**Background**
We make catering cabinets and small robot arms, and sell through dealers who install and service them. They ask for an enclosed robot coffee kiosk for malls, stations and offices, where a robot arm makes each drink in view and no staff stand by. It is a premium product.

**Goals**
- Customers order and pay at a screen, and collect a lidded drink. Two finished drinks can wait at once.
- Ordering, payment and collection lie 400 to 1200 mm above the floor.
- The arm can be watched from the front and both sides.
- It serves 150 drinks between visits.
- Nobody outside can reach the arm's space while anything moves there. A closure near a hand presses with less than 40 N.
- Opening a door to the arm's space stops all motion; milk stays cold.
- Spills drain away from the electrics.

**Constraints**
- 120 kiosks a year.
- Floor space 1.75 m wide by 1.7 m deep, height 2.4 m, over everything that sticks out with the doors shut.
- At most 800 kg filled, rolling on its own wheels over flat indoor floors.
- 220 V, 3500 W rated, from a 32 A IEC 60309 plug.
- The arm carries 3 kg at an ISO 9409-1-31.5-4-M5 flange. Dealers will add tools that tilt and pour.
- Customers lean on the order point with 300 N, and push with 100 N on a shut collection opening or on the surface under the cup.
- Cups: 380 ml paper, 90 mm across the rim, 60 mm at the foot, 110 mm high.
- Water: 19 L barrels, 270 mm across and 485 mm high.
- Coffee machine: 270 wide, 565 deep with its drip tray, 535 mm high, 2700 W. Ice maker: 308 wide, 445 deep, 462 mm high, 300 W.
- Order screen: 21.5 inch, VESA 100.
- Our sheet steel is 1500 mm wide. The volume pays for no moulds or press tools.

---

**What the brief asks of the machine**

150 drinks of 380 ml take 57 L of water, so four barrels (76 L) leave 19 L for rinsing. They stand below the counter. The floor is at 146 mm, a barrel reaches 631, and the counter at 755 leaves room for hoses. Five cup tubes of 40 hold 200 cups; six more hold 240 lids.

The hard loads are 3 kg on the outstretched arm, and customers pushing at the hatches and leaning on the console.

**One arm in the middle**

The coffee machine and ice maker stand along the back, cups on the right, lids on the left and collection at the front. From an arm in the middle, the farthest station, the ice spout, is 702 mm away. With its tool level, 35 mm above the counter, the arm reaches 848 mm to the cup's centre, so one arm covers everything. A second arm would add a collision zone and no reach that the stations need. A track along the window would cut a wet slot through the counter.

A four-axis arm could carry cups, but not tilt a jug. Hence six axes.

The arm's foot sits 220 mm below the counter. Standing on the counter, it would lose 111 mm of that low reach, and its plug would sit among the spills.

**Handing over a drink without opening the cell**

A plain door at the counter would stop the arm at every collection. A revolving drum stays shut, but with 192 mm openings it needs a diameter of 192 / sin 45° = 272 mm. Two would hide 544 mm of a 1232 mm window.

So the cup sinks instead. The arm sets it on a pad in the counter, and the pad goes down 176 mm. A 3 mm stainless gate slides under the hole, and only then does the shutter drop. Switches on gate and shutter feed a safety relay, which cuts the drives if neither is shut. There are two such hatches.

- **Pad:** 100 N on its far edge acts 166 mm from the lift arm's root, an 18 × 6 mm bar of 6061-T6. 100 × 166 / 108 = 154 MPa, against a yield of about 275. The edge dips by up to 100 × 166³ / (3 × 69,000 × 324) = 7 mm. At the bottom the carriage rests on a stop, so the screw does not carry the push.
- **Shutter:** 4 mm acrylic, backed at both edges by the lift box, 198 mm apart. Spread over its height, 100 N gives 100 × 198 / 4 / 468 = 11 MPa. A knuckle concentrates it.
- **Force:** shutter and gate are set to stall below 30 N. A 0.25 N m brake on the shutter's 8 mm lead holds 2π × 0.25 / 0.008 = 196 N before friction.

**Carrying a paper cup**

A powered gripper needs a cable past the last joint. The cup's taper does the job instead: it hangs in a 4 mm stainless fork with an 80 mm bore. When the cup stands, the fork sinks until its upper face is 39 mm above the pad. There the cup is 70.6 mm across, and slips out through the 74 mm gap. Cups of another size may need another fork.

**Torque along the arm**

The worst case is the arm straight out and level, with 3 kg at the flange. With estimated masses of 5.8, 3.4, 2.4 and 1.9 kg for upper arm, elbow, forearm and wrist:

- **J2:** 9.81 × (5.8 × 0.12 + 3.4 × 0.27 + 2.4 × 0.43 + 1.9 × 0.60 + 3 × 0.70) = 58 N m; its size 20 reducer allows 64 as a mean load.
- **J3:** about 26 N m against 31.
- **J4 and J5:** 9.81 × (1.9 × 0.06 + 3 × 0.155) = 5.7 N m against 10 and 8.
- **J6:** 3.5 N m holds 3 kg up to 0.12 m off its axis.
- **J1:** turns about a vertical axis and needs torque only to accelerate; it has 52 N m rated and 107 peak.

The motors have more in hand. At 3000 rpm, 400 W is 1.27 N m, or 127 N m through J2's 100:1. J2's 176°/s needs 2930 rpm.

Each pitch joint is a fork. The near cheek carries the strain-wave reducer with its crossed-roller bearing, and the far cheek a ball bearing on a hollow journal for cables. Belts drive J1 to J5, so those motors sit beside their reducers. J2, J3 and J5 have brakes.

The links are 6061-T6, milled from plate or block, or turned, because 120 arms a year pay for no casting tools. Split cheeks open the pockets to a straight cutter. The covers on the moving links are sintered PA12 with 2.5 mm side walls, which also needs no mould.

**A welded shell the arm can push against**

The frame is 40 × 40 × 2 mm square tube, sawn and welded. A bolted profile frame would ship flat, but its joints would need setting, and the arm would work against them. Four legs carry the arm's 12 mm foot plate, directly above two cross rails, and two stays tie the plate to the deck frame.

The skins are 1.5 mm DC01, laser-cut, with rolled front corners, welded on and powder-coated with the frame. The front skin is 1494 mm high to come out of 1500 mm sheet; its top seam hides behind the roof light. Doors are folded trays.

The console hangs on four M6 screws. 300 N on the screen's lower edge pulls the upper pair with 300 × 207 / 190 / 2 = 163 N each. Ribs behind the front skin tie it to the lower front.

**Keeping water and wiring apart**

Hatch wells, syrup niche, drip tray and ice maker drain through falling 16 mm hoses into a 19 L tank with a float switch. The mains gear and the I/O board stand in a roofed steel case, and every lead leaves it downward in a drip loop. The arm controller has its own cabinet on the floor. Leads to the coffee machine, ice maker, ceiling and signs rise through one collared hole behind the back wall.

In the arm, one loom for each motor from J2 on runs up the hollow J1 reducer and lies in a loop at each joint it crosses. The controller plugs into the base below the counter.

**Bought in**

Servos, reducers, bearings, slides, lead-screw steppers, dispensers, lid presses, appliances, screens, glass and casters are bought.

**Building and servicing it**

The shell is welded and coated, then gets its casters, counter, front pane and hatch modules. The arm is built on the bench from the base outward, passed in through a side opening and lowered on to its plate. Console, dispensers, doors, appliances, electrics, header and rear panels follow. To lift the arm out, the silicone under its two-part collar is cut. Cup tubes are refilled in place through a side opening.

**Check against the brief**

- Order, payment and lid: a touchscreen, a card reader beside it and two lid presses are in the model; a whole order to be tested.
- Two drinks waiting: met, two hatches.
- Heights: met, within 400 to 1200 mm; cup at 579 mm, screen glass from 789 to 1005, card reader from 865 to 929.
- View: met at the front; partly missed on the left, where the lid presses stand behind the glass, and on the right, where the door is glazed only above 1125 mm and hides low work. Behind a taller pane the cup dispensers would still be in the way, so clear sides need a new layout: is a partial view there enough for the buyer?
- 150 drinks: met for cups, lids and water; missed for beans. The hopper as drawn, 195 × 265 × 45 mm, holds 2.3 L or some 0.9 kg, which is 6 g a drink, and a single shot takes about 7. A taller hopper and its opening in the back wall have to be worked out. Milk, ice, syrup and waste to be worked out from the recipes and tested.
- No reach into the cell: met at the hatches by gate and shutter; interlock to be tested. Not met at the left rear lower door: behind it the 117 mm waste chute leads up into the cell, and the door has a lock but no switch. It needs one, and a safety relay with more than the present 20 inputs, which are all taken.
- Closing force under 40 N: set below 30, to be tested.
- Door stop with milk cold: door switches cut the arm, hatches, dispensers, pumps, coffee machine and ice maker, and the cooler has its own feed; to be tested. If the two machines stayed on, a drink being poured could run on, even over a hand. So each is fed through a pole of the contactor that cuts the arm's drives: 12.3 and 1.4 A, against 25 A a pole. The coffee machine must then reheat after each visit. With an offset tool the stop is missed, for want of two brakes in the arm (see below).
- Spills: drained; to be tested.
- Space: met, 1554 × 1515 × 2125 mm over locks, inlet and signs, of 1750 × 1700 × 2400.
- Mass: estimated at 690 kg, to be weighed. Each caster takes 300 kg, so a floor that leaves the load on two diagonal wheels (345 kg each) overloads them: there, rolling is missed. At the 800 kg limit they must take 800 / 2 = 400 kg each. Such casters may stand taller, and how they then fit under the base frame has to be worked out.
- 3500 W: missed on the nameplates, real draw to be tested. The nameplates add up to about 4.8 kW, within 32 A but above the rating. The appliances start in turn, but could still run together, so the controls hold the coffee machine's heater off while the arm moves, and the ice maker off while it heats. Cooler, menu display, fully loaded 24 V supply and the arm's logic then draw 80 + 35 + 530 + 65 = 710 W, within the 3500 - 2700 = 800 W left. This may slow a drink, and whether both machines can be held off is to be checked.
- 3 kg: links to be weighed. With its centre at the flange, J2 has only 10% in hand on estimated masses. The two brakes asked for below, 0.18 kg each, bring it to 58 + 9.81 × 0.18 × (0.2 + 0.6) = 59 N m of 64, and a longer wrist adds to that. J5 allows the centre (8 - 5.7) / 29.4 = 0.078 m beyond the flange, less what the wrist grows; a jug that reaches further must be lighter. Tilting: met by six axes, within their ranges.
- 100 N on the pad: met for the lift arm's strength; its guide and the box wall behind it to be tested. On the shutter: to be tested with a point load.
- 300 N on the console: screws met, 163 N each where even an A2-70 M6 yields at 20.1 × 450 = 9000 N; flex of the front skin to be tested.
- Cups, barrels, appliances, flange, screen and plug: met; 90 mm rims in 94 mm tubes, barrels 270 × 485, coffee machine 270 × 565 × 535, ice maker 308 × 445 × 462, four M5 on 31.5 mm, VESA 100 and a 32 A IEC 60309 inlet.
- Volume, sheet width and tooling: met; no part that we make needs a mould or press tool.

One more weak spot needs a change. J4 and J6 have no brakes and rely on their reducers' friction, which needs a test. An offset tool could swing at whoever opens a door, so both need servos with brakes; the elbow must make room and the wrist grow longer, which has to be worked out together with the arm's reach, and the weight comes off J2's 10%. The model below has neither these brakes nor the stronger casters, the taller bean hopper, the switch and larger safety relay for the left rear lower door, or a hand release for the shutters' brakes (see below). It must not go into production before it has them all.

The stop buttons are in the cell and at the rear, so a customer in front has none. None should go there: gate and shutter keep hands from the arm, and a stop would lock the shutter's brake on a caught hand, which can otherwise push it back with some 30 N. A rear button, an opened door or a power cut locks it too, and that hazard is still open: a hand release for the brake has to be worked out.

design.py (build123d, millimetres) builds the pieces and their assembly, and ends with product, the parts list, where each made piece names the folder of its shop programs. Its other words: bodies: what moves as one, the first standing still; joins: how the copies of a body hold; joints: a tree, each at 0 in the pose drawn; stops: copies that meet at the end of a range; couples: gears, screws, belts and cables; cables: drawn only; order: each copy with the way it comes from, and how far; show: about six seconds of the product at work; yearly: how many are made in a year; spec: the ratings, loads, sizes and flows of such a product; drives: what moves each axis; tools: tool points with their payload; tolerances: datums, sizes and fits that matter, by piece. Part 1 of 6:

FILE: design.py
"""Robot coffee kiosk: a welded sheet-steel cabinet with a six-axis arm, cup and lid dispensers and two pickup lifts."""

import math
from collections import defaultdict
from typing import NamedTuple

from build123d import *


UP, DOWN, RIGHT, LEFT, BACK, FRONT = (0, 0, 1), (0, 0, -1), (1, 0, 0), (-1, 0, 0), (0, 1, 0), (0, -1, 0)
BOTH = (-1, 1)
CUT, KEEP = Mode.SUBTRACT, Mode.INTERSECT


def polar(r, angle, u=0, v=0):
    return u + r * math.cos(math.radians(angle)), v + r * math.sin(math.radians(angle))


def ring(pcd, count, start=0, u=0, v=0):
    return [polar(pcd / 2, start + 360 * k / count, u, v) for k in range(count)]


def grid(us, vs):
    return [(u, v) for u in us for v in vs]


class Screws(NamedTuple):
    """Like screws or dowels side by side. way: where their heads face; seat: the heads' level along it; spots: the other two coordinates."""

    kind: str
    d: float
    length: float
    way: tuple
    seat: float
    spots: list

    @property
    def name(self):
        return f"{self.kind} {'' if self.kind in ('Tapping screw', 'Dowel') else 'M'}{self.d}x{self.length}"

    @property
    def planes(self):
        axis = [abs(c) for c in self.way].index(1)
        return [Plane((*spot[:axis], self.seat, *spot[axis:]), z_dir=self.way) for spot in self.spots]

    def mirrored(self):
        return self._replace(way=tuple(-c for c in self.way), seat=-self.seat)

    def moved(self, u=0, v=0, along=0):
        return self._replace(seat=self.seat + along, spots=[(a + u, b + v) for a, b in self.spots])


CAP, SUNK, BUTTON, SET, TAPPING, DOWEL = "Cap screw", "Sunk screw", "Button screw", "Set screw", "Tapping screw", "Dowel"
CLEARANCE = {3: 3.4, 4: 4.5, 4.2: 4.8, 5: 5.5, 6: 6.6, 8: 9, 10: 11}
COUNTERBORE = {3: 6, 4: 8, 5: 9.5}
PITCH = {3: 0.5, 4: 0.7, 5: 0.8, 6: 1, 8: 1.25, 10: 1.5}
PILOT, CLINCH_HOLE, LEAD_IN, FIT = 3.3, 8.7, 0.5, 0.04
TIGHT, NYLON_TIGHT = 0.025, 0.12  # interference of steel and of nylon parts
SLIP, PIN_PLAY, SLOT_TRAVEL = 0.02, 0.03, 2  # play of a keyed hub on its shaft, of a dowel's free end, and of a dowel along its slot
EDGE_BREAK = 0.3  # brushed on to every cut edge of sheet metal before it is bent, welded or coated; left out of the solids

# ---- Cabinet. Origin on the floor, under the middle of the fascia.
SKIN, TUBE, TUBE_WALL, TUBE_R = 1.5, 40, 2, 4
HALF, CORNER, REAR = 770, 90, 1253.5  # upper body
LOW_HALF, LOW_CORNER, LOW_FRONT = 730, 70, 30  # lower body
SEAM, LOW_SEAM = 100, 104
BOTTOM, STEP, COUNTER, CEILING, ROOF = 103, 652, 755, 1699, 1742
BAND = 1704  # the fascia is as high as a sheet is wide; its seam lies behind the roof light
FLOOR_T, COUNTER_T, COUNTER_PLAY = 3, 12, 3  # cast sheet may be 1.6 thicker; silicone fills the play under the back wall
FLOOR = BOTTOM + TUBE + FLOOR_T
DECK = COUNTER - COUNTER_T
TOP_RAIL, ROOF_RAIL = DECK - SKIN - TUBE / 2, ROOF - SKIN - TUBE / 2
FRAME_X, FRAME_Y, POST_X = 680, 82, 658  # middles of the frame's tubes
REAR_Y = REAR - TUBE / 2
BASE_RAILS, TOP_RAILS, DECK_RAIL_END = (FRAME_Y, 260, 400, 850), (420, 1010), 5
WINDOW_HALF, SILL, LINTEL, PANE_T = 616, 808, 1673, 6
APRON_HALF, APRON_Z, APRON_R, RIM_INSET = 672, 210, 90, 8
WALL = 760  # back wall of the work cell
NICHE_W, NICHE_H, NICHE_D, WASTE_X, SYRUP_X = 186, 190, 150, -444, 10
CHUTE_D, CHUTE_WALL, CHUTE_L, DRAIN_D, NOZZLE_Y = 120, 1.5, 130, 50, 60
DRAIN_HOSE = 16  # 16 x 12, for the drains' spigots of 13
CHUTES = [(WASTE_X, WALL + 75), (250, 800)]  # for cups and for grounds
TRAY_WAY, BREWER_WAY, ICE_WAY = HOSE_WAYS = (160, 690), (350, 800), (450, 930)  # under the appliances
NOZZLES, DRAIN = grid((-15, -5, 5, 15), (NOZZLE_Y,)), (SYRUP_X, WALL + SKIN + NOZZLE_Y)
RIB_X, RIB_T = 225, 3  # behind the console
RISER, RISER_D = (-230, 1150), 70  # way up for cables
MENU_W, MENU_H, MENU_Z = 600, 345, 1492
TOUCH_W, TOUCH_H, PANE_ROOM = 476, 268, 1.2  # a 21.5 inch panel, bedded on tape
LAMP, SPEAKERS, DOME, ARC_R = (0, 350), grid((-340, 340), (350,)), (0, 110), 480
CASTER_SPOTS, CASTER_PLATE, CASTER_H = grid((-640, 640), (122, REAR - 60)), 120, 93
ARC_Y, ROOF_WAY, POST_LEAD, APRON_LEAD, CONSOLE_LEAD, SIDE_LEADS = 300, (-330, 900), SILL + 15, APRON_Z + 5.5, 500, (1600, 1713)  # where leads reach the lights
MAINS = (-645, 226)  # x and z of the supply's inlet, beside a screw of its panel
STOP_BUTTONS = grid((-690, 690), (1330,))  # x and z, in the cell beside each door and outside at each rear corner
ANTENNA = (ROOF_WAY[0], 1050)  # on the roof

# ---- Doors. Origin on the pivot at half height; outside is -y.
DOOR_DEPTH, PIVOT, DOOR_GAP, DOOR_LIFT, LUG_T, LOCK_SET = 20, 10, 3, 1.6, 6, 40
LUG_L, CAM_T, CAM_PLAY, CAM_SQUARE, STRAP_U = 80, 4, 0.6, 7, 60
RAMP_START, RAMP_ANGLE, SILL_Z, KEEPER_TOE = 6, 18, BOTTOM + 5, (9.5, 4)
RAMP_TOE = -RAMP_START - CAM_T / math.tan(math.radians(RAMP_ANGLE))
DOOR_SWING = 2 * math.degrees(math.atan((PIVOT + DOOR_GAP) / PIVOT))
UPPER_DOOR_Z, LOWER_DOOR_Z, CONSOLE_DOOR_Z = (748, 1694), (122, 642), (467, 741)  # the openings
GLAZED_Y, SERVICE_Y, LOWER_Y = (112, 742), (788, 1190), ((116, 642), (662, 1188))
MULLION_Y = (LOWER_Y[0][1] + LOWER_Y[1][0]) / 2
DOOR_WINDOW_U, DOOR_WINDOW_TOP, HALF_WINDOW = (42, 520), 428, -96
FAN_SPOTS, FAN_HOLES, FAN_D = grid((85, 225), (395,)), 105, 112
BAY_FAN = (-400, 500)  # x and z of the fan that draws air through the lower bay

# ---- Header and signs. Outlines are corners with their radii, along the wall and up.
HEADER_HALF, HEADER_FRONT, HEADER_SEAM, HEADER_REAR, HEADER_TOP = 718, 45, 200, 1150, 2050
SIGN_DEPTH, SIGN_FACE, SIGN_BACK, SIGN_RETURN = 50, 4, 10, 1
FRONT_SPLASH = [(-398, 2019, 12), (-299, 1923, 12), (-238, 1806, 80), (-95, 1830, 110), (15, 1785, 220), (185, 1803, 400), (400, 1768, 220), (522, 1797, 80),
                (545, 1925, 110), (640, 2020, 70), (590, 2092, 90), (385, 2143, 380), (130, 2040, 190), (-20, 2090, 260), (-165, 2056, 150), (-300, 2092, 50), (-326, 2026, 18)]
SIDE_SPLASH = [(502, 2037, 12), (601, 1941, 12), (680, 1835, 60), (800, 1870, 80), (880, 1805, 110), (1040, 1795, 80), (1085, 1920, 100), (1185, 2000, 80),
               (1090, 2100, 130), (880, 2130, 200), (720, 2075, 120), (596, 2114, 40), (574, 2044, 18)]
CUP_SIGN = [(62, 0), (64, 16), (70, 16), (76, 67), (81, 67), (103, 196), (98, 196), (100, 215), (114, 215), (114, 243), (106, 243), (104, 260)]  # half width, height
FRONT_CUP, SIDE_CUP, CUP_LEAN = (-563, 1812), (337, 1830), 44
FRONT_BEANS = [("Large bean", -234, 2023, 45), ("Small bean", -46, 2009, 45), ("Small bean", 53, 2030, 135), ("Large bean", 374, 2080, 45), ("Small bean", 560, 2009, 45)]
SIDE_BEANS = [("Large bean", 640, 2045, 45), ("Small bean", 810, 2040, 45), ("Small bean", 890, 2075, 135), ("Small bean", 1060, 2020, 45)]
FRONT_STUDS, SIDE_STUDS, CUP_STUDS = [(-220, 1990), (130, 1850), (480, 1990)], [(680, 1990), (960, 1860), (1020, 2000)], [(0, 50), (0, 180)]
FRONT_POSTS, SIDE_POSTS = [(-280, 2010), (-170, 1875), (130, 2005), (400, 1830), (530, 2030)], [(630, 2020), (730, 1900), (1010, 1860), (1075, 2040)]
SIGN_POST_D = 20
FRONT_LIGHT, SIDE_LIGHT, CUP_LIGHT = (130, 1945), (860, 1945), 145
HEADER_FEET = [(x, HEADER_FRONT + SKIN, 0) for x in (-450, 0, 450)] + [(s * (HEADER_HALF - SKIN), y, s * 90) for s in BOTH for y in (450, 1080)]
FOOT_T, FOOT_HOLES = 3, (18, 95)

# ---- Console
CONSOLE_HALF, CONSOLE_FRONT, CONSOLE_Z, HOOD_Z, HOOD_HALF, CONSOLE_DOOR_HALF = 235, -205, 447, 753, 272, 214
SCREEN_LEAN, SCREEN_H, SCREEN_T = 36, 310, 28
SCREEN = Location(Plane((0, -116, 897), RIGHT, (0, -math.cos(math.radians(SCREEN_LEAN)), math.sin(math.radians(SCREEN_LEAN)))))
CONSOLE_WAY = (110, 690)  # x and z of the cable hole
READER_X, READER_SIZE, READER_T = 248, (30, 80), 6  # in the screen's wide border

# ---- Pickup hatches. Origin on the floor under a hatch's middle
HATCH_X, HATCH_Z, HATCH_W, HATCH_H, HATCH_BORDER, HATCH_FRAME_T = 435, 656, 192, 166, 23, 15
BOX_T, BOX_HALF, BOX_BACK, BOX_Z, BOX_FLOOR, BOX_WING = 3, 102, 174, (496, 741), 556, 180
PAD_Y, PAD_D, STROKE = 115, 100, 176
PAD_HOLE, DECK_HOLE, WELL_FLOOR, WELL_FRONT, BOX_HOLE, WASHER_T = PAD_D + 6, PAD_D + 12, 540, 42, 8, 1.6
SLIDE_Y, SCREW_X, SHELF, BLOCK_Z, ARM_T, CARRIAGE_L, CARRIAGE_H = 85, 134, 520, (705, 733), 3, 45, 13
CARRIAGE_Z = SHELF + STROKE + CARRIAGE_L / 2
SHUTTER_Y, SHUTTER_HALF, SHUTTER_EAR, REVEAL_HALF, GUIDE_T, LIFT_ARM_T, SENSOR_T = (19, 23), HATCH_W / 2 + 9, 592, HATCH_W / 2 + 24, 8, 6, 9
STEPPER_L, STEPPER_BRAKE = 40, 30
GATE_HALF, GATE_Y, GATE_Z, GATE_STROKE = 65, (BOX_BACK + 1, 357), 736, 125
GATE_SLIDE_Y, GATE_SHELF, GATE_CARRIAGE_Y, GATE_LEAD = (178, 378), 695, 337, 364
SWITCH_SIZE, SWITCH_T, SWITCH_GAP, SHUTTER_SWITCH_Y, GATE_SWITCH_X, SWITCH_LEVEL = (24, 30), 13, 5, 50, 45, 718

# ---- Dispensers and appliances. Origins on the counter
LID_UNITS, CUP_UNIT, CUP_HEADS = [(-630, 220), (-630, 460)], (632, 215), [(625, 410), (625, 560)]
DISPENSER_WAYS = [(-630, 200), (-630, 460), (632, 200), (645, 485)]
CAROUSEL_PCD, CUP_TUBE_D, CUP_TUBE_WALL, CUP_TUBE_L, TUBE_SEAT, HEAD_SHELF = 118, 100, 3, 490, 400, 340
TUBE_SOCKET, CUP_WAY, STAND_T = CUP_TUBE_D + 1, CUP_TUBE_D - 2 * CUP_TUBE_WALL, 4
LOADING_Z, LOADING_X = (290, 470), 8  # the opening in a tube's side, above a stack of 40 and wider than a rim
CUP_FOOT, CUP_RIM, CUP_H = 60, 90, 110  # a 380 ml paper cup
COFFEE_X, COFFEE_H, HOPPER_X, HOPPER_H, ICE_X, ICE_H, APPLIANCE_Y = (115, 385), 490, (165, 360), 535, (392, 700), 462, (740, 1185)
RACK, RACK_T, PUMP_PITCH, PANEL_T = (-50, 960), 3, 75, 3
BARRELS, COOLER, BIN = [(540, 790), (540, 1070), (250, 1070), (-525, 1075)], (440, 510), (-435, 811)
GROUNDS_BIN, WASTE_TANK, TANK_SIZE, TANK_MOUTH = (250, 790), (-220, 1075), (310, 260, 250), (-130, 1075)
CONTROLLER, WATER_PUMP, BUFFER_TANK, PANEL = (400, 262), (-60, 560), (-270, 590), (-500, 430)
PANEL_HALF, PANEL_H, PANEL_FOOT, CASE_X, CASE_SKIRT = 230, 470, 110, (-140, 70), 150
CASE_VENTS = grid(range(-195, 196, 15), (220, PANEL_H - 40))  # below and above the gear on the rail

# ---- Arm. Each link's origin lies on its own axis, x forward, in the parked pose
ARM_Y, FOOT_Z, BASE_TOP, PEDESTAL_T = 330, 535, 735, 12
J2_X, J2_Z = 40, 940
J3_X, J3_Z = 20, 234  # from J2
J4_X, J4_Z = 91, 48  # from J3
J5_X, FLANGE_Z = 219, -155  # from J4, and from J5
J1_BELT, J2_BELT, J3_BELT, J4_BELT, J5_BELT = 75, 111, 123, 42, 135  # pulley centres
BASE_X, BASE_HALF, BASE_WALL, BASE_FOOT, J1_FLANGE, J1_SHIM = (-130, 65), 60, 10, 32, 688, 1
STAY_X = (BASE_X[0] - 22, BASE_X[1] + 22)  # of the tubes that tie the pedestal to the deck's frame
TURRET_Z, TURRET_TOP, TURRET_HALF, TURRET_WINDOW, TURNTABLE_D = 786, 874, 32, (-30, 75, 792, 864), 128
TURRET_OUTLINE = [(J2_X, J2_Z, 64), (-84, 948, -58), (-20, 838, 52), (60, 816, 30), (150, 862, -60)]  # circles that it wraps; negative: hollow
CHEEK_OUT, COVER_H, COVER_WALL, MOTOR_SEAT = 66, 21, 2.5, 58
HUB_R, KNEE_R, TIP_R, CORE_HALF, LID_T, KNEE_HALF, ELBOW_SWEEP = 62, 54, 49, 31, 6, 52, 89
KNEE_ANGLE = 61  # of the line from the knee to J3
KNEE = polar(-J3_BELT, KNEE_ANGLE, J3_X, J3_Z)
NECK_OUTLINE = [(0, 0, HUB_R), (79, 98, -60), (*KNEE, KNEE_R), (-121, 36, -60)]
LID_BOSS_R, LID_BOSSES = 54, (47, 167, 287)  # radius and angles of the shoulder lid's screws
NECK_ROOM = [(2, 62, 14), (-41, 54, 14)]
ELBOW_FRONT, ELBOW_HALF, ELBOW_SPLIT, ELBOW_FLOOR, ELBOW_EDGE, J4_FLANGE, NOSE_D = 64, 51, 43, -25, 6, 33, 74
ELBOW_OUTLINE = [(0, 0, 52), (50, -8, 14), (54, 75, 10), (-18, 43, 42)]
ELBOW_ROOM = [(0, 0, 37), (46, -7, 8), (36, 59, 18), (-8, 45, 25)]
FORE_X, FORE_H, FORE_R, FORE_HALF, FORE_OUT, FORE_COVER_H, FORE_WINDOW, FORE_SEAT = (7, 155), 36, 37, 31, 40, 17.5, (14, 143, -27, 27), 34
FORE_OUTLINE = [(FORE_X[0] + FORE_R + 0.5, 0, FORE_R), (J5_X, 0, FORE_R)]
WRIST_R, WRIST_HALF, WRIST_END, WRIST_BORE, WRIST_CAP_D, J6_FLANGE, J6_SEAT, J6_D = 34.5, 30, -111, 52, 52, -101, -122, 58
J1_SLEEVE, J4_SLEEVE = (18, 20, 94), (10, 12, 62)  # bore, diameter and length of the tubes that guard the cables
J6_CLOCK = 22.5  # sets the output screws between the holes of the tool flange
KEY_SCREW_L = 3  # of the set screws in the pulleys on the hollow shafts
J1_KEY, BEARING_FLOAT = 60, 0.6  # the pulley's set screw faces the base's open side; room behind each support bearing
ADAPTER_T, FORK_T, FORK_X, FORK_CUP_Z, FORK_BORE, FORK_GAP = 8, 4, -20, -275, 80, 74
TOOL_PILOT = (20, 3)  # diameter and depth of the recess of ISO 9409-1-31.5-4-M5


def on_knee(u, v):
    """From the knee, u toward J3 and v square to it."""
    return polar(v, KNEE_ANGLE - 90, *polar(u, KNEE_ANGLE, *KNEE))


class Servo(NamedTuple):
    """Origin in the flange's face, the shaft along +z."""

    title: str
    frame: int
    stator: int
    brake: int
    grams: int

    shaft = property(lambda s: {60: (14, 24), 40: (8, 19)}[s.frame])
    pilot = property(lambda s: {60: 50, 40: 30}[s.frame])
    across = property(lambda s: {60: 78, 40: 51}[s.frame])
    encoder = property(lambda s: {60: 22, 40: 16}[s.frame])
    bolt = property(lambda s: {60: 5, 40: 3}[s.frame])
    length = property(lambda s: s.stator + s.brake + s.encoder)

    def bolts(self, u=0, v=0, turn=0):
        return ring(70, 4, 45 + turn, u, v) if self.frame == 60 else ring(46, 2, 45 + turn, u, v)


class Reducer(NamedTuple):
    """A strain-wave unit. Origin in the back of its flange, the output toward +z."""

    size: int
    ratio: int
    flange: tuple  # diameter, thickness, bolt circle, bolt
    body: int
    output: tuple  # diameter, bolt circle, bolt
    length: int
    shaft: tuple  # diameter, length, bore
    spigot: int
    grams: int


SERVO = {1: Servo("400 W", 60, 77, 0, 1200), 2: Servo("400 W", 60, 77, 26, 1600), 3: Servo("200 W", 60, 57, 26, 1250),
         4: Servo("100 W", 40, 50, 0, 420), 5: Servo("50 W", 40, 41, 26, 500), 6: Servo("50 W", 40, 41, 0, 320)}
REDUCER = {1: Reducer(20, 100, (93, 12, 82, 5), 72, (56, 42, 5), 37, (28, 35, 21), 52, 1200), 2: Reducer(20, 100, (93, 12, 82, 5), 72, (56, 42, 5), 37, (14, 16, 0), 0, 980),
           3: Reducer(17, 120, (79, 8, 71, 4), 63, (48, 36, 4), 35, (14, 13, 0), 0, 680), 4: Reducer(14, 80, (62, 7, 54, 3), 46, (36, 27, 3), 27, (17, 20, 13), 36, 340),
           5: Reducer(14, 80, (62, 7, 54, 3), 46, (36, 27, 3), 27, (8, 9, 0), 0, 320), 6: Reducer(11, 50, (52, 6, 45, 3), 38, (30, 20, 3), 22, (14, 17, 8), 0, 180)}
TEETH, PULLEY_W = {1: 44, 2: 30, 3: 30, 4: 32, 5: 26}, {1: 12, 2: 12, 3: 12, 4: 8, 5: 8}
BELT = {1: J1_BELT, 2: J2_BELT, 3: J3_BELT, 4: J4_BELT, 5: J5_BELT}
REDUCER_BACK = {2: -CHEEK_OUT, 3: -CHEEK_OUT - 3, 5: -FORE_OUT - 4}
OUTPUT_FACE = {j: y + REDUCER[j].length for j, y in REDUCER_BACK.items()}
J1_OUTPUT, J6_OUTPUT = BASE_TOP + REDUCER[1].length, J6_SEAT - REDUCER[6].length

# ---- Screws of the cabinet
CASTER_SCREWS = Screws(CAP, 8, 12, DOWN, -3, grid((-36, 36), (-36, 36)))
UPPER_REAR_SCREWS = Screws(TAPPING, 4.2, 9.5, BACK, REAR + SKIN, grid((SKIN + TUBE / 2 - HALF, HALF - SKIN - TUBE / 2), (800, 1230, 1660)))
LOWER_REAR_SCREWS = Screws(TAPPING, 4.2, 9.5, BACK, REAR + SKIN, grid((SKIN + TUBE / 2 - LOW_HALF, LOW_HALF - SKIN - TUBE / 2), (226, 621.5)))
INLET_SCREWS = Screws(TAPPING, 4.2, 9.5, BACK, REAR + SKIN + 4, grid((-30, 30), (-30, 30))).moved(*MAINS)
HEADER_SCREWS = Screws(TAPPING, 4.2, 9.5, UP, ROOF + FOOT_T, [polar(reach, turn + 90, x, y) for x, y, turn in HEADER_FEET for reach in FOOT_HOLES])
CONSOLE_SCREWS = Screws(CAP, 6, 8, BACK, SKIN, grid((-190, 190), (490, 680)))
SCREEN_SCREWS = Screws(CAP, 4, 8, DOWN, -SCREEN_T, grid((-50, 50), (-50, 50)))  # VESA 100
COMPUTER_SCREWS = Screws(BUTTON, 4, 8, DOWN, CONSOLE_Z, grid((-120, 20), (-130, -50)))
READER_SCREWS = Screws(BUTTON, 4, 10, DOWN, CONSOLE_Z, grid((130,), (-130, -70)))
MENU_SCREWS = Screws(CAP, 6, 10, BACK, WALL + SKIN, grid((-100, 100), (MENU_Z - 100, MENU_Z + 100)))  # VESA 200
SWITCH_X, SWITCH_Z = 734, (1655, 1680)
SWITCH_HOLES = Screws(CAP, 4, 10, BACK, WALL + SKIN, grid((0,), SWITCH_Z))
SWITCH_SCREWS = SWITCH_HOLES._replace(spots=grid((-SWITCH_X, SWITCH_X), SWITCH_Z))
FAN_SCREWS = Screws(TAPPING, 4.2, 13, FRONT, -PIVOT - 3, grid((-FAN_HOLES / 2, FAN_HOLES / 2), (-FAN_HOLES / 2, FAN_HOLES / 2)))
LOCK_SCREWS = Screws(CAP, 4, 6, BACK, SKIN - PIVOT, grid((0,), (-46, 46)))
SPEAKER_SCREWS = Screws(TAPPING, 4.2, 9.5, DOWN, -4, ring(120, 3, 30))
DOME_SCREWS = Screws(TAPPING, 4.2, 9.5, DOWN, -4, ring(76, 2))
LOCK_END = PIVOT + LUG_T
CAM_SCREW = Screws(CAP, 4, 10, BACK, LOCK_END + CAM_T + 1, [(0, 0)])
LID_UNIT_FEET, CUP_UNIT_FEET, APPLIANCE_FEET = grid((20,), (-72, 72)), grid((0,), (-60, 80)), (880, 1100)
HEAD_SCREWS = Screws(CAP, 4, 12, DOWN, HEAD_SHELF - STAND_T, ring(118, 2, 45))
SYRUP_SCREWS = Screws(CAP, 3, 10, FRONT, 0, [((k - 1.5) * PUMP_PITCH + a, 330) for k in range(4) for a in (-24, 24)])
NOZZLE_SCREWS = Screws(CAP, 4, 10, UP, NICHE_H + SKIN, grid((-30, 30), (NOZZLE_Y,)))
COUNTER_SCREWS = Screws(CAP, 6, 25, DOWN, DECK - SKIN, [(x + u, y + v) for x, y in LID_UNITS for u, v in LID_UNIT_FEET] + [(CUP_UNIT[0] + u, CUP_UNIT[1] + v) for u, v in CUP_UNIT_FEET]
                        + grid((sum(COFFEE_X) / 2, sum(ICE_X) / 2), APPLIANCE_FEET))
RACK_FEET = grid((-140, 140), (20,))
STAND_SCREWS, RACK_SCREWS = COUNTER_SCREWS._replace(spots=grid((650,), (375, 600))), COUNTER_SCREWS._replace(spots=RACK_FEET).moved(*RACK)
CONTROLLER_FEET, PUMP_FEET, PANEL_FEET = grid((-215, 215), (-70, 70)), grid((-45, 45), (0,)), grid((PANEL_FOOT - 18,), (-130, 130))
FLOOR_SCREWS = Screws(CAP, 6, 10, UP, FLOOR + PANEL_T, [(x + u, y + v) for (x, y), feet in ((CONTROLLER, CONTROLLER_FEET), (WATER_PUMP, PUMP_FEET), (PANEL, PANEL_FEET)) for u, v in feet])
DIN_Z, BOARD_AT, BOARD_SIZE, BOARD_LIFT = 330, (20, 130), (160, 100), 8
BOARD_HOLES = grid((5 - BOARD_SIZE[0] / 2, BOARD_SIZE[0] / 2 - 5), (5 - BOARD_SIZE[1] / 2, BOARD_SIZE[1] / 2 - 5))
DIN_SCREWS = Screws(BUTTON, 3, 5, LEFT, -1, grid((-180, -60, 60, 180), (DIN_Z,)))
BOARD_SCREWS = Screws(CAP, 3, 6, LEFT, PANEL_T - BOARD_LIFT - 1.6, [(BOARD_AT[0] + u, BOARD_AT[1] + v) for u, v in BOARD_HOLES])
BOARD_PLUGS = {**{f"{hand} {part}": (15 * (2 * i + k) - 60, 40) for i, hand in enumerate(("left", "right")) for k, part in enumerate(("lift", "shutter"))},
               **{f"{hand} {part}": (12 * (3 * i + k), 40) for i, hand in enumerate(("left", "right")) for k, part in enumerate(("lift home", "shutter home", "cup"))},
               **{f"syrup {k + 1}": (10 * k - 20, -40) for k in range(4)}, "supply": (-60, -40), "water pump": (-36, -40), "tank": (24, -40), "stations": (44, -40), "bus": (58, -40)}
STUD_FLANGE, STUD_L = 1.5, 11.5
MAIN_SWITCH, EARTH_STUD, MAINS_SLOT, SLOT_Z, TOP_SLOT = (-75, 120), (170, 60), -130, 230, 425
CASE_SCREW_Y, CASE_EAR = PANEL_HALF - 24, 20  # on ears, so that a driver passes the mullion and reaches them through the left front door
CASE_LID_SCREWS = Screws(TAPPING, 4.2, 9.5, LEFT, CASE_X[0] - SKIN, grid((-CASE_SCREW_Y, CASE_SCREW_Y), (40, PANEL_H - 40)))

# ---- Screws of a hatch
BOX_SCREWS = Screws(TAPPING, 4.2, 13, BACK, LOW_FRONT + SKIN + BOX_T + WASHER_T, grid((-168, 168), (508, 538)))
RAIL_SCREWS = Screws(CAP, 3, 6, RIGHT, BOX_HALF + 3, grid((SLIDE_Y,), (535, 610, 685)))
STEPPER_SCREWS = Screws(CAP, 3, 6, UP, SHELF, grid((SCREW_X - 15.5, SCREW_X + 15.5), (SLIDE_Y - 15.5, SLIDE_Y + 15.5)))  # NEMA 17
BLOCK_SCREWS = Screws(CAP, 3, 35, RIGHT, SCREW_X + 12.5, grid((SLIDE_Y - 10, SLIDE_Y + 10), (CARRIAGE_Z - 10, CARRIAGE_Z + 10)))
NUT_SCREWS = Screws(CAP, 3, 35, UP, BLOCK_Z[1] + ARM_T, grid((SCREW_X - 8, SCREW_X + 8), (SLIDE_Y,)))
SENSOR_SCREW = Screws(CAP, 3, 12, RIGHT, BOX_HALF + SENSOR_T, [(SLIDE_Y - 21, 720)])
CUP_SENSOR_SCREW = Screws(CAP, 3, 12, BACK, BOX_BACK + SENSOR_T, [(0, 640)])
SHUTTER_SCREWS = Screws(CAP, 3, 8, FRONT, SHUTTER_Y[0], grid((-SCREW_X,), (602, 662, 722)))
SHUTTER_SWITCH_SCREWS = Screws(CAP, 3, 16, LEFT, -BOX_HALF - SWITCH_T, grid((SHUTTER_SWITCH_Y,), (SWITCH_LEVEL - 9, SWITCH_LEVEL + 9)))
GATE_SWITCH_SCREWS = Screws(CAP, 3, 16, BACK, BOX_BACK + SWITCH_T, grid((GATE_SWITCH_X,), (SWITCH_LEVEL - 9, SWITCH_LEVEL + 9)))
GATE_SLIDE_SCREWS = Screws(BUTTON, 4, 10, DOWN, GATE_SHELF - ARM_T, grid((0,), (GATE_SLIDE_Y[0] + 30, GATE_SLIDE_Y[1] - 40)))
GATE_SCREWS = Screws(BUTTON, 3, 8, UP, GATE_Z + ARM_T, grid((-13, 13), (GATE_CARRIAGE_Y - 12, GATE_CARRIAGE_Y + 12)))
PAD_SCREWS = Screws(SUNK, 4, 22, UP, COUNTER, grid((-15, 15), (PAD_Y,)))

# ---- Screws of the arm, all set with medium threadlocker
FOOT_X = (BASE_X[0] - 19, BASE_X[1] + 19)
FOOT_SCREWS = Screws(CAP, 10, 25, UP, FOOT_Z + 12, grid(FOOT_X, (-42, 42)))
FOOT_PINS = Screws(DOWEL, 6, 20, UP, FOOT_Z + 10, grid(FOOT_X, (0,)))
BASE_COVER_SCREWS = Screws(CAP, 4, 10, FRONT, -BASE_HALF - SKIN, grid((BASE_X[0] + 7, BASE_X[1] - 7), (FOOT_Z + 17, BASE_TOP - 48)))
J1_BRACKET_SCREWS = Screws(CAP, 4, 16, LEFT, BASE_X[0], grid((-42, 42), (J1_FLANGE - 18, J1_FLANGE - 38)))
SOCKET_Z = 566
SOCKET_SCREWS = Screws(CAP, 3, 10, LEFT, BASE_X[0] - 3, ring(34, 2, 0, 0, SOCKET_Z))
TRUNK_SCREW = Screws(SUNK, 4, 20, DOWN, FOOT_Z, [(-34, 0)])
CASE_SCREWS = {1: Screws(CAP, 5, 25, UP, BASE_TOP + 12, ring(82, 6, 30)),
               2: Screws(CAP, 5, 20, FRONT, REDUCER_BACK[2], ring(82, 6, 90, J2_X, J2_Z)),
               3: Screws(CAP, 4, 16, FRONT, REDUCER_BACK[3], ring(71, 6, KNEE_ANGLE, J3_X, J3_Z)),
               4: Screws(CAP, 3, 25, RIGHT, ELBOW_FRONT + 19.5, ring(54, 6, 0, 0, J4_Z)),
               5: Screws(CAP, 3, 12, FRONT, REDUCER_BACK[5], ring(54, 6, 0, J5_X)),
               6: Screws(CAP, 3, 12, DOWN, J6_SEAT - 6, ring(45, 4))}
OUTPUT_SCREWS = {1: Screws(CAP, 5, 28, UP, TURRET_WINDOW[2], ring(42, 6, 30)),
                 2: Screws(CAP, 5, 18, BACK, OUTPUT_FACE[2] + 10, ring(42, 6, 90)),
                 3: Screws(CAP, 4, 12, BACK, ELBOW_FLOOR - 4.5, ring(36, 6, KNEE_ANGLE)),
                 4: Screws(CAP, 3, 20, RIGHT, FORE_WINDOW[0], ring(27, 6)),
                 5: Screws(CAP, 3, 12, BACK, OUTPUT_FACE[5] + 7, ring(27, 6)),
                 6: Screws(CAP, 3, 10, DOWN, FLANGE_Z + TOOL_PILOT[1] + 3.5, ring(20, 4, J6_CLOCK))}
OUTPUT_PINS = {1: Screws(DOWEL, 4, 24, UP, J1_OUTPUT + 18, [polar(21, 60)]),  # they clock each link on its reducer
               2: Screws(DOWEL, 4, 12, BACK, OUTPUT_FACE[2] + 6, [polar(21, 60)]),
               3: Screws(DOWEL, 4, 12, BACK, OUTPUT_FACE[3] + 6, [polar(18, KNEE_ANGLE - 30)]),
               4: Screws(DOWEL, 3, 16, RIGHT, 12, [polar(13.5, 30)]),
               5: Screws(DOWEL, 3, 10, BACK, OUTPUT_FACE[5] + 5, [polar(13.5, -30)]),
               6: Screws(DOWEL, 3, 8, DOWN, J6_OUTPUT - 4, [polar(10, J6_CLOCK - 45)])}
# In the parked pose a setting pin passes through both links of J1, J2, J3 and J5, and two dots meet at J4 and J6: there the encoders are zeroed
ZERO_HOLES = {1: Screws(DOWEL, 4, 44, DOWN, BASE_TOP - 18, [polar(57, -50)]),
              2: Screws(DOWEL, 4, 22, BACK, CORE_HALF + 15, [(41, 0)]),
              3: Screws(DOWEL, 4, 26, BACK, CHEEK_OUT, [polar(30, -30)]),
              5: Screws(DOWEL, 4, 16, BACK, FORE_OUT, [(0, -31)])}
ZERO_DOT = (2, 1.2)
MOTOR_SCREWS = {1: Screws(CAP, 5, 10, UP, J1_FLANGE + 4, SERVO[1].bolts(-J1_BELT)),
                2: Screws(CAP, 5, 16, FRONT, -CHEEK_OUT, SERVO[2].bolts(J2_X, J2_Z - J2_BELT)),
                3: Screws(CAP, 5, 16, FRONT, -CHEEK_OUT, SERVO[3].bolts(*KNEE, KNEE_ANGLE)),
                4: Screws(CAP, 3, 8, RIGHT, J4_FLANGE + 3, SERVO[4].bolts(0, J4_Z - J4_BELT)),
                5: Screws(CAP, 3, 12, FRONT, -FORE_OUT, SERVO[5].bolts(J5_X - J5_BELT)),
                6: Screws(CAP, 3, 20, DOWN, J6_FLANGE - 15, SERVO[6].bolts(turn=90))}
HUB_SCREW_Z, HUB_WAY_D = 14, 4  # above the J6 reducer, and the key's way through the housing's spigot
HUB_SCREW = Screws(SET, 3, 4, LEFT, -SERVO[6].shaft[0] / 2 - 4, [(0, -HUB_SCREW_Z)])  # keeps the J6 wave generator on the motor's keyed shaft
TURRET_SCREWS = Screws(CAP, 5, 40, FRONT, 5.5 - CHEEK_OUT, [(-46, 816), (-46, 860), (82, 820), (82, 856)])
TURRET_PINS = Screws(DOWEL, 6, 20, FRONT, -TURRET_HALF - 10, [(-46, 838), (82, 838)])
KNEE_SCREWS = Screws(CAP, 5, 45, FRONT, 5.5 - CHEEK_OUT, [on_knee(u, v) for u, v in grid((-14, 14), (-42, 42))])
KNEE_PINS = Screws(DOWEL, 6, 20, FRONT, -CORE_HALF - 7, [on_knee(0, v) for v in (-42, 42)])
SHOULDER_LID_SCREWS = Screws(SUNK, 4, 12, BACK, CORE_HALF, [polar(LID_BOSS_R, a) for a in LID_BOSSES])
ELBOW_LID_SCREWS = Screws(SUNK, 3, 16, BACK, ELBOW_HALF, [polar(42, 280), polar(42, 190), polar(30, 125, *ELBOW_OUTLINE[3][:2]), ELBOW_OUTLINE[2][:2]])
ELBOW_PINS = Screws(DOWEL, 4, 10, BACK, ELBOW_SPLIT + 4, [polar(44, 235), (8, 78)])
J4_BRACKET_SCREWS = Screws(CAP, 4, 10, BACK, ELBOW_FLOOR + 3, grid((-10, 15), (41,)))
FORE_SCREWS = Screws(CAP, 3, 16, FRONT, 3.5 - FORE_OUT, grid((45, 130), (-31.5, 31.5)))
FORE_PINS = Screws(DOWEL, 4, 10, FRONT, -FORE_HALF - 4, grid((110,), (-31.5, 31.5)))
CLAMP_SCREWS = {"upper arm": Screws(CAP, 3, 8, BACK, CHEEK_OUT + 1, [on_knee(70, 13)]), "forearm": Screws(CAP, 3, 6, BACK, FORE_OUT + 1, [(170, 13)])}
WRIST_CAP_SCREWS = Screws(SUNK, 3, 10, BACK, WRIST_HALF, ring(43, 3, 90))
SPIGOT_SCREW = Screws(SUNK, 3, 10, FRONT, -WRIST_HALF, [(0, WRIST_END + 5)])
TOOL_SCREWS = Screws(CAP, 5, 16, DOWN, FLANGE_Z - ADAPTER_T, ring(31.5, 4, 45))  # ISO 9409-1-31.5-4-M5
TOOL_PIN = Screws(DOWEL, 5, 10, DOWN, FLANGE_Z - 5, [(15.75, 0)])
FORK_SCREWS = Screws(CAP, 4, 12, RIGHT, 5 + FORK_T, grid((-5, 5), (TOOL_SCREWS.seat - 15.5,)))
FORK_PINS = Screws(DOWEL, 3, 10, RIGHT, FORK_SCREWS.seat, grid((-7, 7), (TOOL_SCREWS.seat - 9.5,)))
COVER_NOTCHES = {"turret": [(*polar(59.5, a, J2_X, J2_Z), a) for a in (15, 125)] + [(*polar(47.5, a, *TURRET_OUTLINE[2][:2]), a) for a in (175, 275)],
                 "upper arm": [(*polar(KNEE_R - 4.5, KNEE_ANGLE + a, *KNEE), KNEE_ANGLE + a) for a in (-128, 128)] + [(*on_knee(80, s * 46), KNEE_ANGLE - s * 88) for s in BOTH],
                 "forearm": [(x, s * (FORE_R - 4.5), s * 90) for x in (62, 178) for s in BOTH]}
COVER_LEAN = {"turret": 68, "upper arm": KNEE_ANGLE, "forearm": 0}
COVER_SCREWS = {link: Screws(CAP, 3, 12, FRONT, -(FORE_OUT if link == "forearm" else CHEEK_OUT) - 5, [n[:2] for n in notches]) for link, notches in COVER_NOTCHES.items()}


# ======================================================================== Sketches and features


def wrap(*circles):
    """The face inside a band laid anticlockwise round circles (u, v, r); it passes outside of those with a negative r."""
    runs = []
    for (u0, v0, r0), (u1, v1, r1) in zip(circles, circles[1:] + circles[:1]):
        out = math.degrees(math.atan2(v1 - v0, u1 - u0) - math.acos((r0 - r1) / math.hypot(u1 - u0, v1 - v0)))
        runs.append((polar(r0, out, u0, v0), polar(r1, out, u1, v1), out))
    edges = []
    for (u, v, r), before, after in zip(circles, runs[-1:] + runs[:-1], runs):
        turn = (after[2] - before[2]) % 360 - (360 if r < 0 else 0)
        if r:
            edges.append(Edge.make_three_point_arc(before[1], polar(r, before[2] + turn / 2, u, v), after[0]))
        edges.append(Edge.make_line(after[0], after[1]))
    return Face(Wire(edges))


def turning(a, b, c):
    return (math.atan2(c[1] - b[1], c[0] - b[0]) - math.atan2(b[1] - a[1], b[0] - a[0]) + math.pi) % math.tau - math.pi


def outline(corners, inset=0):
    """An anticlockwise polygon whose corners (u, v, r) are rounded, drawn smaller by inset."""
    circles = []
    for a, b, c in zip(corners[-1:] + corners[:-1], corners, corners[1:] + corners[:1]):
        turn = turning(a, b, c)
        r = math.copysign(b[2], turn) if len(b) > 2 else 0
        inward = math.degrees(math.atan2(b[1] - a[1], b[0] - a[0]) + turn / 2) + 90
        circles.append((*polar((r or inset) / math.cos(turn / 2), inward, *b[:2]), r and r - inset))
    return wrap(*circles)


def bent(t, *path):
    """The section of a sheet that lies to the left of a path. A corner's third number is the path's own radius; else the inside radius is t."""
    near, far = [], []
    for k, p in enumerate(path):
        a, b = (path[0], path[1]) if k == 0 else (path[k - 1], p)
        turn = turning(a, p, path[k + 1]) if 0 < k < len(path) - 1 else 0
        r = p[2] if len(p) > 2 else 0 if not turn else 2 * t if turn > 0 else t
        near.append((*p[:2], r))
        far.append((*polar(t / math.cos(turn / 2), math.degrees(math.atan2(b[1] - a[1], b[0] - a[0]) + turn / 2) + 90, *p[:2]), r and r - math.copysign(t, turn)))
    return outline(near + far[::-1])


def rect(u0, u1, v0, v1, r=0):
    (u0, u1), (v0, v1) = sorted((u0, u1)), sorted((v0, v1))
    return outline([(u0, v0, r), (u1, v0, r), (u1, v1, r), (u0, v1, r)])


def pad(w, h, r=0, u=0, v=0, turn=0):
    return Pos(u, v) * Rot(Z=turn) * rect(-w / 2, w / 2, -h / 2, h / 2, r)


def disc(d, u=0, v=0):
    return Face(Wire.make_circle(d / 2, Plane((u, v, 0))))


def double_d(d, flats):
    return (disc(d) & pad(flats, d + 1)).faces()[0]


def discs(d, spots):
    return [disc(d, *spot) for spot in spots]


def slot(d, travel, turn, u=0, v=0):
    return wrap((*polar(-travel / 2, turn, u, v), d / 2), (*polar(travel / 2, turn, u, v), d / 2))


def prism(plane, way, faces, a, b, mode):
    faces = faces if isinstance(faces, list) else [faces]
    extrude([Pos(Vector(way) * min(a, b)) * (plane * face) for face in faces], abs(b - a), dir=way, mode=mode)


def along_x(faces, x0, x1, mode=Mode.ADD):
    """Extrudes sketches drawn in y and z."""
    prism(Plane.YZ, RIGHT, faces, x0, x1, mode)


def along_y(faces, y0, y1, mode=Mode.ADD):
    """Extrudes sketches drawn in x and z."""
    prism(Plane.XZ, BACK, faces, y0, y1, mode)


def along_z(faces, z0, z1, mode=Mode.ADD):
    """Extrudes sketches drawn in x and y."""
    prism(Plane.XY, UP, faces, z0, z1, mode)


def turned(*points, on=Plane.XY, mode=Mode.ADD):
    """Revolves a section of (diameter, height) points about the plane's normal."""
    section = Face(Wire.make_polygon([(d / 2, 0, z) for d, z in points]))
    revolve(on * section, Axis(on.origin, on.z_dir), mode=mode)


def seat(d, depth, at, way):
    """A bore with a lead-in, sunk into the face that looks along way."""
    turned((0, 0), (d + 2 * LEAD_IN, 0), (d, -LEAD_IN), (d, -depth), (0, -depth), on=Plane(at, z_dir=way), mode=CUT)


def drill(screws, d, top, bottom):
    """Holes on the screws' axes, from top to bottom, measured from their heads toward their tips."""
    add([Solid.make_cylinder(d / 2, bottom - top, plane.offset(-bottom)) for plane in screws.planes], mode=CUT)


def clear(*groups):
    """Clearance holes, countersunk for sunk screws."""
    for s in groups:
        drill(s, CLEARANCE[s.d], 0, s.length)
        if s.kind == SUNK:
            add([Solid.make_cone(s.d / 2, s.d * 1.12, s.d * 0.62, plane.offset(-s.d * 0.62)) for plane in s.planes], mode=CUT)


def sink(screws, above=6):
    clear(screws)
    drill(screws, COUNTERBORE[screws.d], -above, 0)


def tap(*groups, past=None):
    """Tapped holes, pilot holes and dowel holes, which go on past the tip."""
    for s in groups:
        more = past or (1 if s.kind in (DOWEL, TAPPING) else 5 * PITCH[s.d])
        drill(s, PILOT if s.kind == TAPPING else s.d, -more * (s.kind == DOWEL), s.length + more)


def locate(pins, past=1):
    """For two dowels that stand in the mating piece: the second has a round hole, and the first a slot that points at it and takes up the scatter of their distance."""
    first, second = (plane.origin for plane in pins.planes)
    prism(Plane(first, second - first, pins.way), pins.way, slot(pins.d + PIN_PLAY, SLOT_TRAVEL, 0), past, -pins.length - past, CUT)
    tap(pins._replace(spots=pins.spots[1:]), past=past)


def clocking_hole(joint, past=1):
    """A slip fit for the dowel that stands in a reducer's output: the pilot centres the link, and the dowel only clocks it."""
    pin = OUTPUT_PINS[joint]
    drill(pin, pin.d + PIN_PLAY, -past, pin.length + past)


def round_edges(piece, axis, index, r):
    """Rounds the outer edge of the face at one end of an axis."""
    fillet(piece.faces().filter_by(axis).sort_by(axis)[index].outer_wire().edges(), r)


def threads(screws, top, bottom):
    """The tapped holes of a bought part."""
    return [{"male": False, "d": screws.d, "pitch": PITCH[screws.d], "from": tuple(p.offset(-top).origin), "to": tuple(p.offset(-bottom).origin)} for p in screws.planes]


# ======================================================================== Frame


def frame_tube(length, holes=(), d=PILOT, both_walls=False):
    with BuildPart() as tube:
        along_z(pad(TUBE, TUBE, TUBE_R), 0, length)
        along_z(pad(TUBE - 2 * TUBE_WALL, TUBE - 2 * TUBE_WALL, TUBE_R - TUBE_WALL), 0, length, CUT)
        if holes:
            along_y(discs(d, grid((0,), holes)), -TUBE * both_walls, TUBE, CUT)
    return tube.part


def make_side_rail():
    return frame_tube(REAR - TUBE - (FRAME_Y - TUBE / 2))


def make_cross_rail():
    return frame_tube(2 * FRAME_X - TUBE)


def make_rear_rail():
    return frame_tube(2 * (LOW_HALF - SKIN))


def make_deck_rail():
    """Carries the deck between the arm and a hatch, and leaves the front of the arm's base free."""
    return frame_tube(TOP_RAILS[0] - TUBE / 2 - DECK_RAIL_END)


def make_front_leg():
    return frame_tube(TOP_RAIL - TUBE / 2 - FLOOR)


def make_rear_leg():
    return frame_tube(TOP_RAIL - TUBE / 2 - FLOOR, {z - FLOOR for x, z in LOWER_REAR_SCREWS.spots})


def make_front_post():
    return frame_tube(ROOF - SKIN - DECK, [POST_LEAD - DECK], 10)


def make_rear_post():
    return frame_tube(ROOF - SKIN - DECK, {z - DECK for x, z in UPPER_REAR_SCREWS.spots})


def make_roof_beam():
    return frame_tube(2 * POST_X - TUBE, [RISER[0] + POST_X - TUBE / 2], 20, True)


def make_roof_rail():
    return frame_tube(REAR - 2 * TUBE - SKIN)


def make_pedestal_leg():
    return frame_tube(FOOT_Z - PEDESTAL_T - FLOOR)


def make_pedestal_stay():
    return frame_tube(TOP_RAIL - TUBE / 2 - FOOT_Z)


def make_pedestal_plate():
    with BuildPart() as plate:
        along_z(rect(STAY_X[0] - TUBE / 2 - 5, STAY_X[1] + TUBE / 2 + 5, -100, TOP_RAILS[0] - ARM_Y + TUBE / 2 + 5, 10), FOOT_Z - PEDESTAL_T, FOOT_Z)
        tap(FOOT_SCREWS)
        tap(FOOT_PINS, past=PEDESTAL_T)
    return plate.part


def make_caster_plate():
    with BuildPart() as plate:
        along_z(pad(CASTER_PLATE, CASTER_PLATE, 10), 0, BOTTOM - CASTER_H)
        tap(CASTER_SCREWS)
    return plate.part


def plan(half, front, r):
    """The inside of a skin with round front corners."""
    half, front, r = half - SKIN, front + SKIN, r - SKIN
    return outline([(-half, front, r), (half, front, r), (half, REAR), (-half, REAR)])


def make_floor():
    with BuildPart() as floor:
        along_z(plan(LOW_HALF, LOW_FRONT, LOW_CORNER), FLOOR - FLOOR_T, FLOOR)
        along_z([rect(s * (FRAME_X + TUBE / 2), s * HALF, LOWER_Y[0][0] - 4, LOWER_Y[1][1] + 4, 4) for s in BOTH], 0, FLOOR, CUT)  # room for the doors
        along_z(discs(CLINCH_HOLE, FLOOR_SCREWS.spots), 0, FLOOR, CUT)
    return floor.part


def counter_openings():
    """Ways through the counter and its deck: arm, lift pads, waste, cables and hoses."""
    along_z(rect(BASE_X[0] - BASE_FOOT - 2, BASE_X[1] + BASE_FOOT + 2, ARM_Y - BASE_HALF - 8, ARM_Y + BASE_HALF + 8, 5), 0, COUNTER, CUT)
    along_z(discs(PAD_HOLE, grid((-HATCH_X, HATCH_X), (PAD_Y,))) + discs(CHUTE_D + 0.2, CHUTES) + [disc(RISER_D, *RISER), disc(DRAIN_D, *DRAIN)], 0, COUNTER, CUT)
    along_z(discs(16, DISPENSER_WAYS) + discs(36, HOSE_WAYS), 0, COUNTER, CUT)
    clear(COUNTER_SCREWS, STAND_SCREWS, RACK_SCREWS)


def make_deck():
    with BuildPart() as deck:
        along_z(plan(HALF, 0, CORNER), DECK - SKIN, DECK)
        along_z(discs(16, grid((-POST_X, POST_X), (SKIN + TUBE / 2,))), 0, DECK, CUT)
        counter_openings()
        along_z(discs(28, DISPENSER_WAYS) + discs(48, HOSE_WAYS), 0, DECK, CUT)  # the counter's smaller holes keep the leads off these edges
        along_z(discs(DECK_HOLE, grid((-HATCH_X, HATCH_X), (PAD_Y,))), 0, DECK, CUT)
    return deck.part


# ======================================================================== Skin


def hatch_opening(border=0, r=4, x=0):
    return pad(HATCH_W + 2 * border, HATCH_H + 2 * border, r, x, HATCH_Z)


def front_section():
    return bent(SKIN, (-HALF, SEAM), (-HALF, 0, CORNER), (HALF, 0, CORNER), (HALF, SEAM))


def make_roof_band():
    with BuildPart() as band:
        along_z(front_section(), BAND, ROOF)
    return band.part


def make_fascia():
    with BuildPart() as fascia:
        along_z(front_section(), APRON_Z, BAND)
        half = [(APRON_HALF, APRON_Z, APRON_R), (APRON_HALF, STEP, 2), (HALF + 1, STEP), (HALF + 1, ROOF + 1)]
        along_y(outline(half + [(-x, *rest) for x, *rest in half[::-1]]), 0, SEAM, KEEP)
        along_y([rect(-WINDOW_HALF, WINDOW_HALF, SILL, LINTEL, 14), *(hatch_opening(x=s * HATCH_X) for s in BOTH), disc(40, *CONSOLE_WAY), *discs(6, grid((-POST_X, POST_X), (POST_LEAD,)))], 0, SKIN, CUT)
        clear(CONSOLE_SCREWS)
    return fascia.part


def apron_band(t, inset):
    x, z, r = APRON_HALF - inset, APRON_Z + inset, APRON_R - inset
    return bent(t, (-x, STEP), (-x, z, r), (x, z, r), (x, STEP))


def make_apron_rim():
    with BuildPart() as rim:
        along_y(apron_band(SKIN, RIM_INSET), SKIN, LOW_FRONT)
        along_z([pad(60, 15, 2, s * HATCH_X) for s in BOTH], 0, STEP, CUT)  # drips from a shutter run out here
    return rim.part

def make_apron_rib():
    """Ties the fascia to the lower front where the console hangs, and carries a deck rail's end."""
    with BuildPart() as rib:
        along_x(rect(SKIN, LOW_FRONT, APRON_Z + RIM_INSET + SKIN, TOP_RAIL - TUBE / 2), -RIB_T / 2, RIB_T / 2)
    return rib.part


def make_lower_front():
    with BuildPart() as skin:
        along_z(bent(SKIN, (-LOW_HALF, LOW_SEAM), (-LOW_HALF, LOW_FRONT, LOW_CORNER), (LOW_HALF, LOW_FRONT, LOW_CORNER), (LOW_HALF, LOW_SEAM)), BOTTOM, STEP)
        for x in (-HATCH_X, HATCH_X):  # behind the apron
            along_y(rect(x - SCREW_X - 20, x + REVEAL_HALF + 2, BOX_FLOOR - 2, COUNTER, 4), 0, LOW_FRONT + SKIN, CUT)
            tap(BOX_SCREWS.moved(x))
        along_y(discs(24, [spot for spot in CONSOLE_SCREWS.spots if spot[1] < STEP]) + [disc(5, RISER[0], APRON_LEAD)], 0, LOW_FRONT + SKIN, CUT)
    return skin.part


def make_lower_side():
    with BuildPart() as skin:
        along_x(rect(LOW_SEAM, REAR, BOTTOM, STEP), 0, SKIN)
        along_x([rect(*y, *LOWER_DOOR_Z, 1) for y in LOWER_Y], 0, SKIN, CUT)
    return skin.part


def make_mullion():
    """Stands on edge behind the strip between two lower doors, from the base frame to the top rail, and carries both keepers."""
    skin, rail, top, foot = LOW_HALF - SKIN, FRAME_X + TUBE / 2, TOP_RAIL - TUBE / 2, SILL_Z + RIB_T
    with BuildPart() as post:
        along_y(outline([(rail, foot), (skin, foot), (skin, STEP), (rail, top), (rail - 30, top, 2), (rail - 30, FLOOR, 2), (rail, FLOOR)]), -LUG_T / 2, LUG_T / 2)
        along_y(pad(2 * KEEPER_TOE[1] + 1, LUG_T + 1, 0, skin, sum(LOWER_DOOR_Z) / 2), -LUG_T, LUG_T, CUT)
    return post.part


def make_sill():
    """Ties the strip under the lower doors to the side rail."""
    with BuildPart() as sill:
        along_z(rect(0, LOW_HALF - SKIN - FRAME_X - TUBE / 2, LOW_SEAM, REAR - TUBE - 5), SILL_Z, SILL_Z + RIB_T)
    return sill.part


def make_upper_side():
    with BuildPart() as skin:
        along_x(rect(SEAM, REAR, STEP, ROOF), 0, SKIN)
        along_x([rect(*y, *UPPER_DOOR_Z, 1) for y in (GLAZED_Y, SERVICE_Y)] + discs(5, grid((WALL + 5,), SIDE_LEADS)), 0, SKIN, CUT)
    return skin.part


def make_ledge():
    """Closes the step between the two bodies."""
    with BuildPart() as ledge:
        along_z(plan(HALF, 0, CORNER), 0, SKIN)
        along_z(plan(LOW_HALF, LOW_FRONT, LOW_CORNER), 0, SKIN, CUT)
        along_z(rect(-HALF, LOW_HALF - LOW_CORNER, 0, REAR), 0, SKIN, CUT)
    return ledge.part


def make_roof():
    with BuildPart() as roof:
        along_z(plan(HALF, 0, CORNER), ROOF - SKIN, ROOF)
        along_z(disc(20, *ROOF_WAY), 0, ROOF, CUT)
        tap(HEADER_SCREWS)
    return roof.part


def make_ceiling():
    with BuildPart() as ceiling:
        along_z(rect(DOOR_DEPTH + 6 - HALF, HALF - DOOR_DEPTH - 6, SKIN + TUBE, WALL, 3), CEILING, CEILING + SKIN)
        along_z([disc(240, *LAMP), disc(60, *DOME), *discs(105, SPEAKERS), *discs(6, grid((11 - ARC_R, ARC_R - 11), (ARC_Y,)))], 0, ROOF, CUT)
        tap(DOME_SCREWS.moved(*DOME, CEILING), *(SPEAKER_SCREWS.moved(*spot, CEILING) for spot in SPEAKERS))
    return ceiling.part


def make_back_wall():
    with BuildPart() as wall:
        along_y(rect(SKIN - HALF, HALF - SKIN, COUNTER + COUNTER_PLAY, CEILING + SKIN), WALL, WALL + SKIN)
        along_y([rect(x - NICHE_W / 2, x + NICHE_W / 2, 0, COUNTER + NICHE_H, 2) for x in (WASTE_X, SYRUP_X)], 0, REAR, CUT)
        for (x0, x1), high in ((COFFEE_X, COFFEE_H), (HOPPER_X, HOPPER_H), (ICE_X, ICE_H)):
            along_y(rect(x0 - 4, x1 + 4, 0, COUNTER + high + 2), 0, REAR, CUT)
        along_y([disc(30, 0, MENU_Z), *discs(22.5, STOP_BUTTONS), *discs(8, grid((-SWITCH_X, SWITCH_X), (sum(SWITCH_Z) / 2,)))], 0, REAR, CUT)
        clear(MENU_SCREWS, SWITCH_SCREWS)
    return wall.part
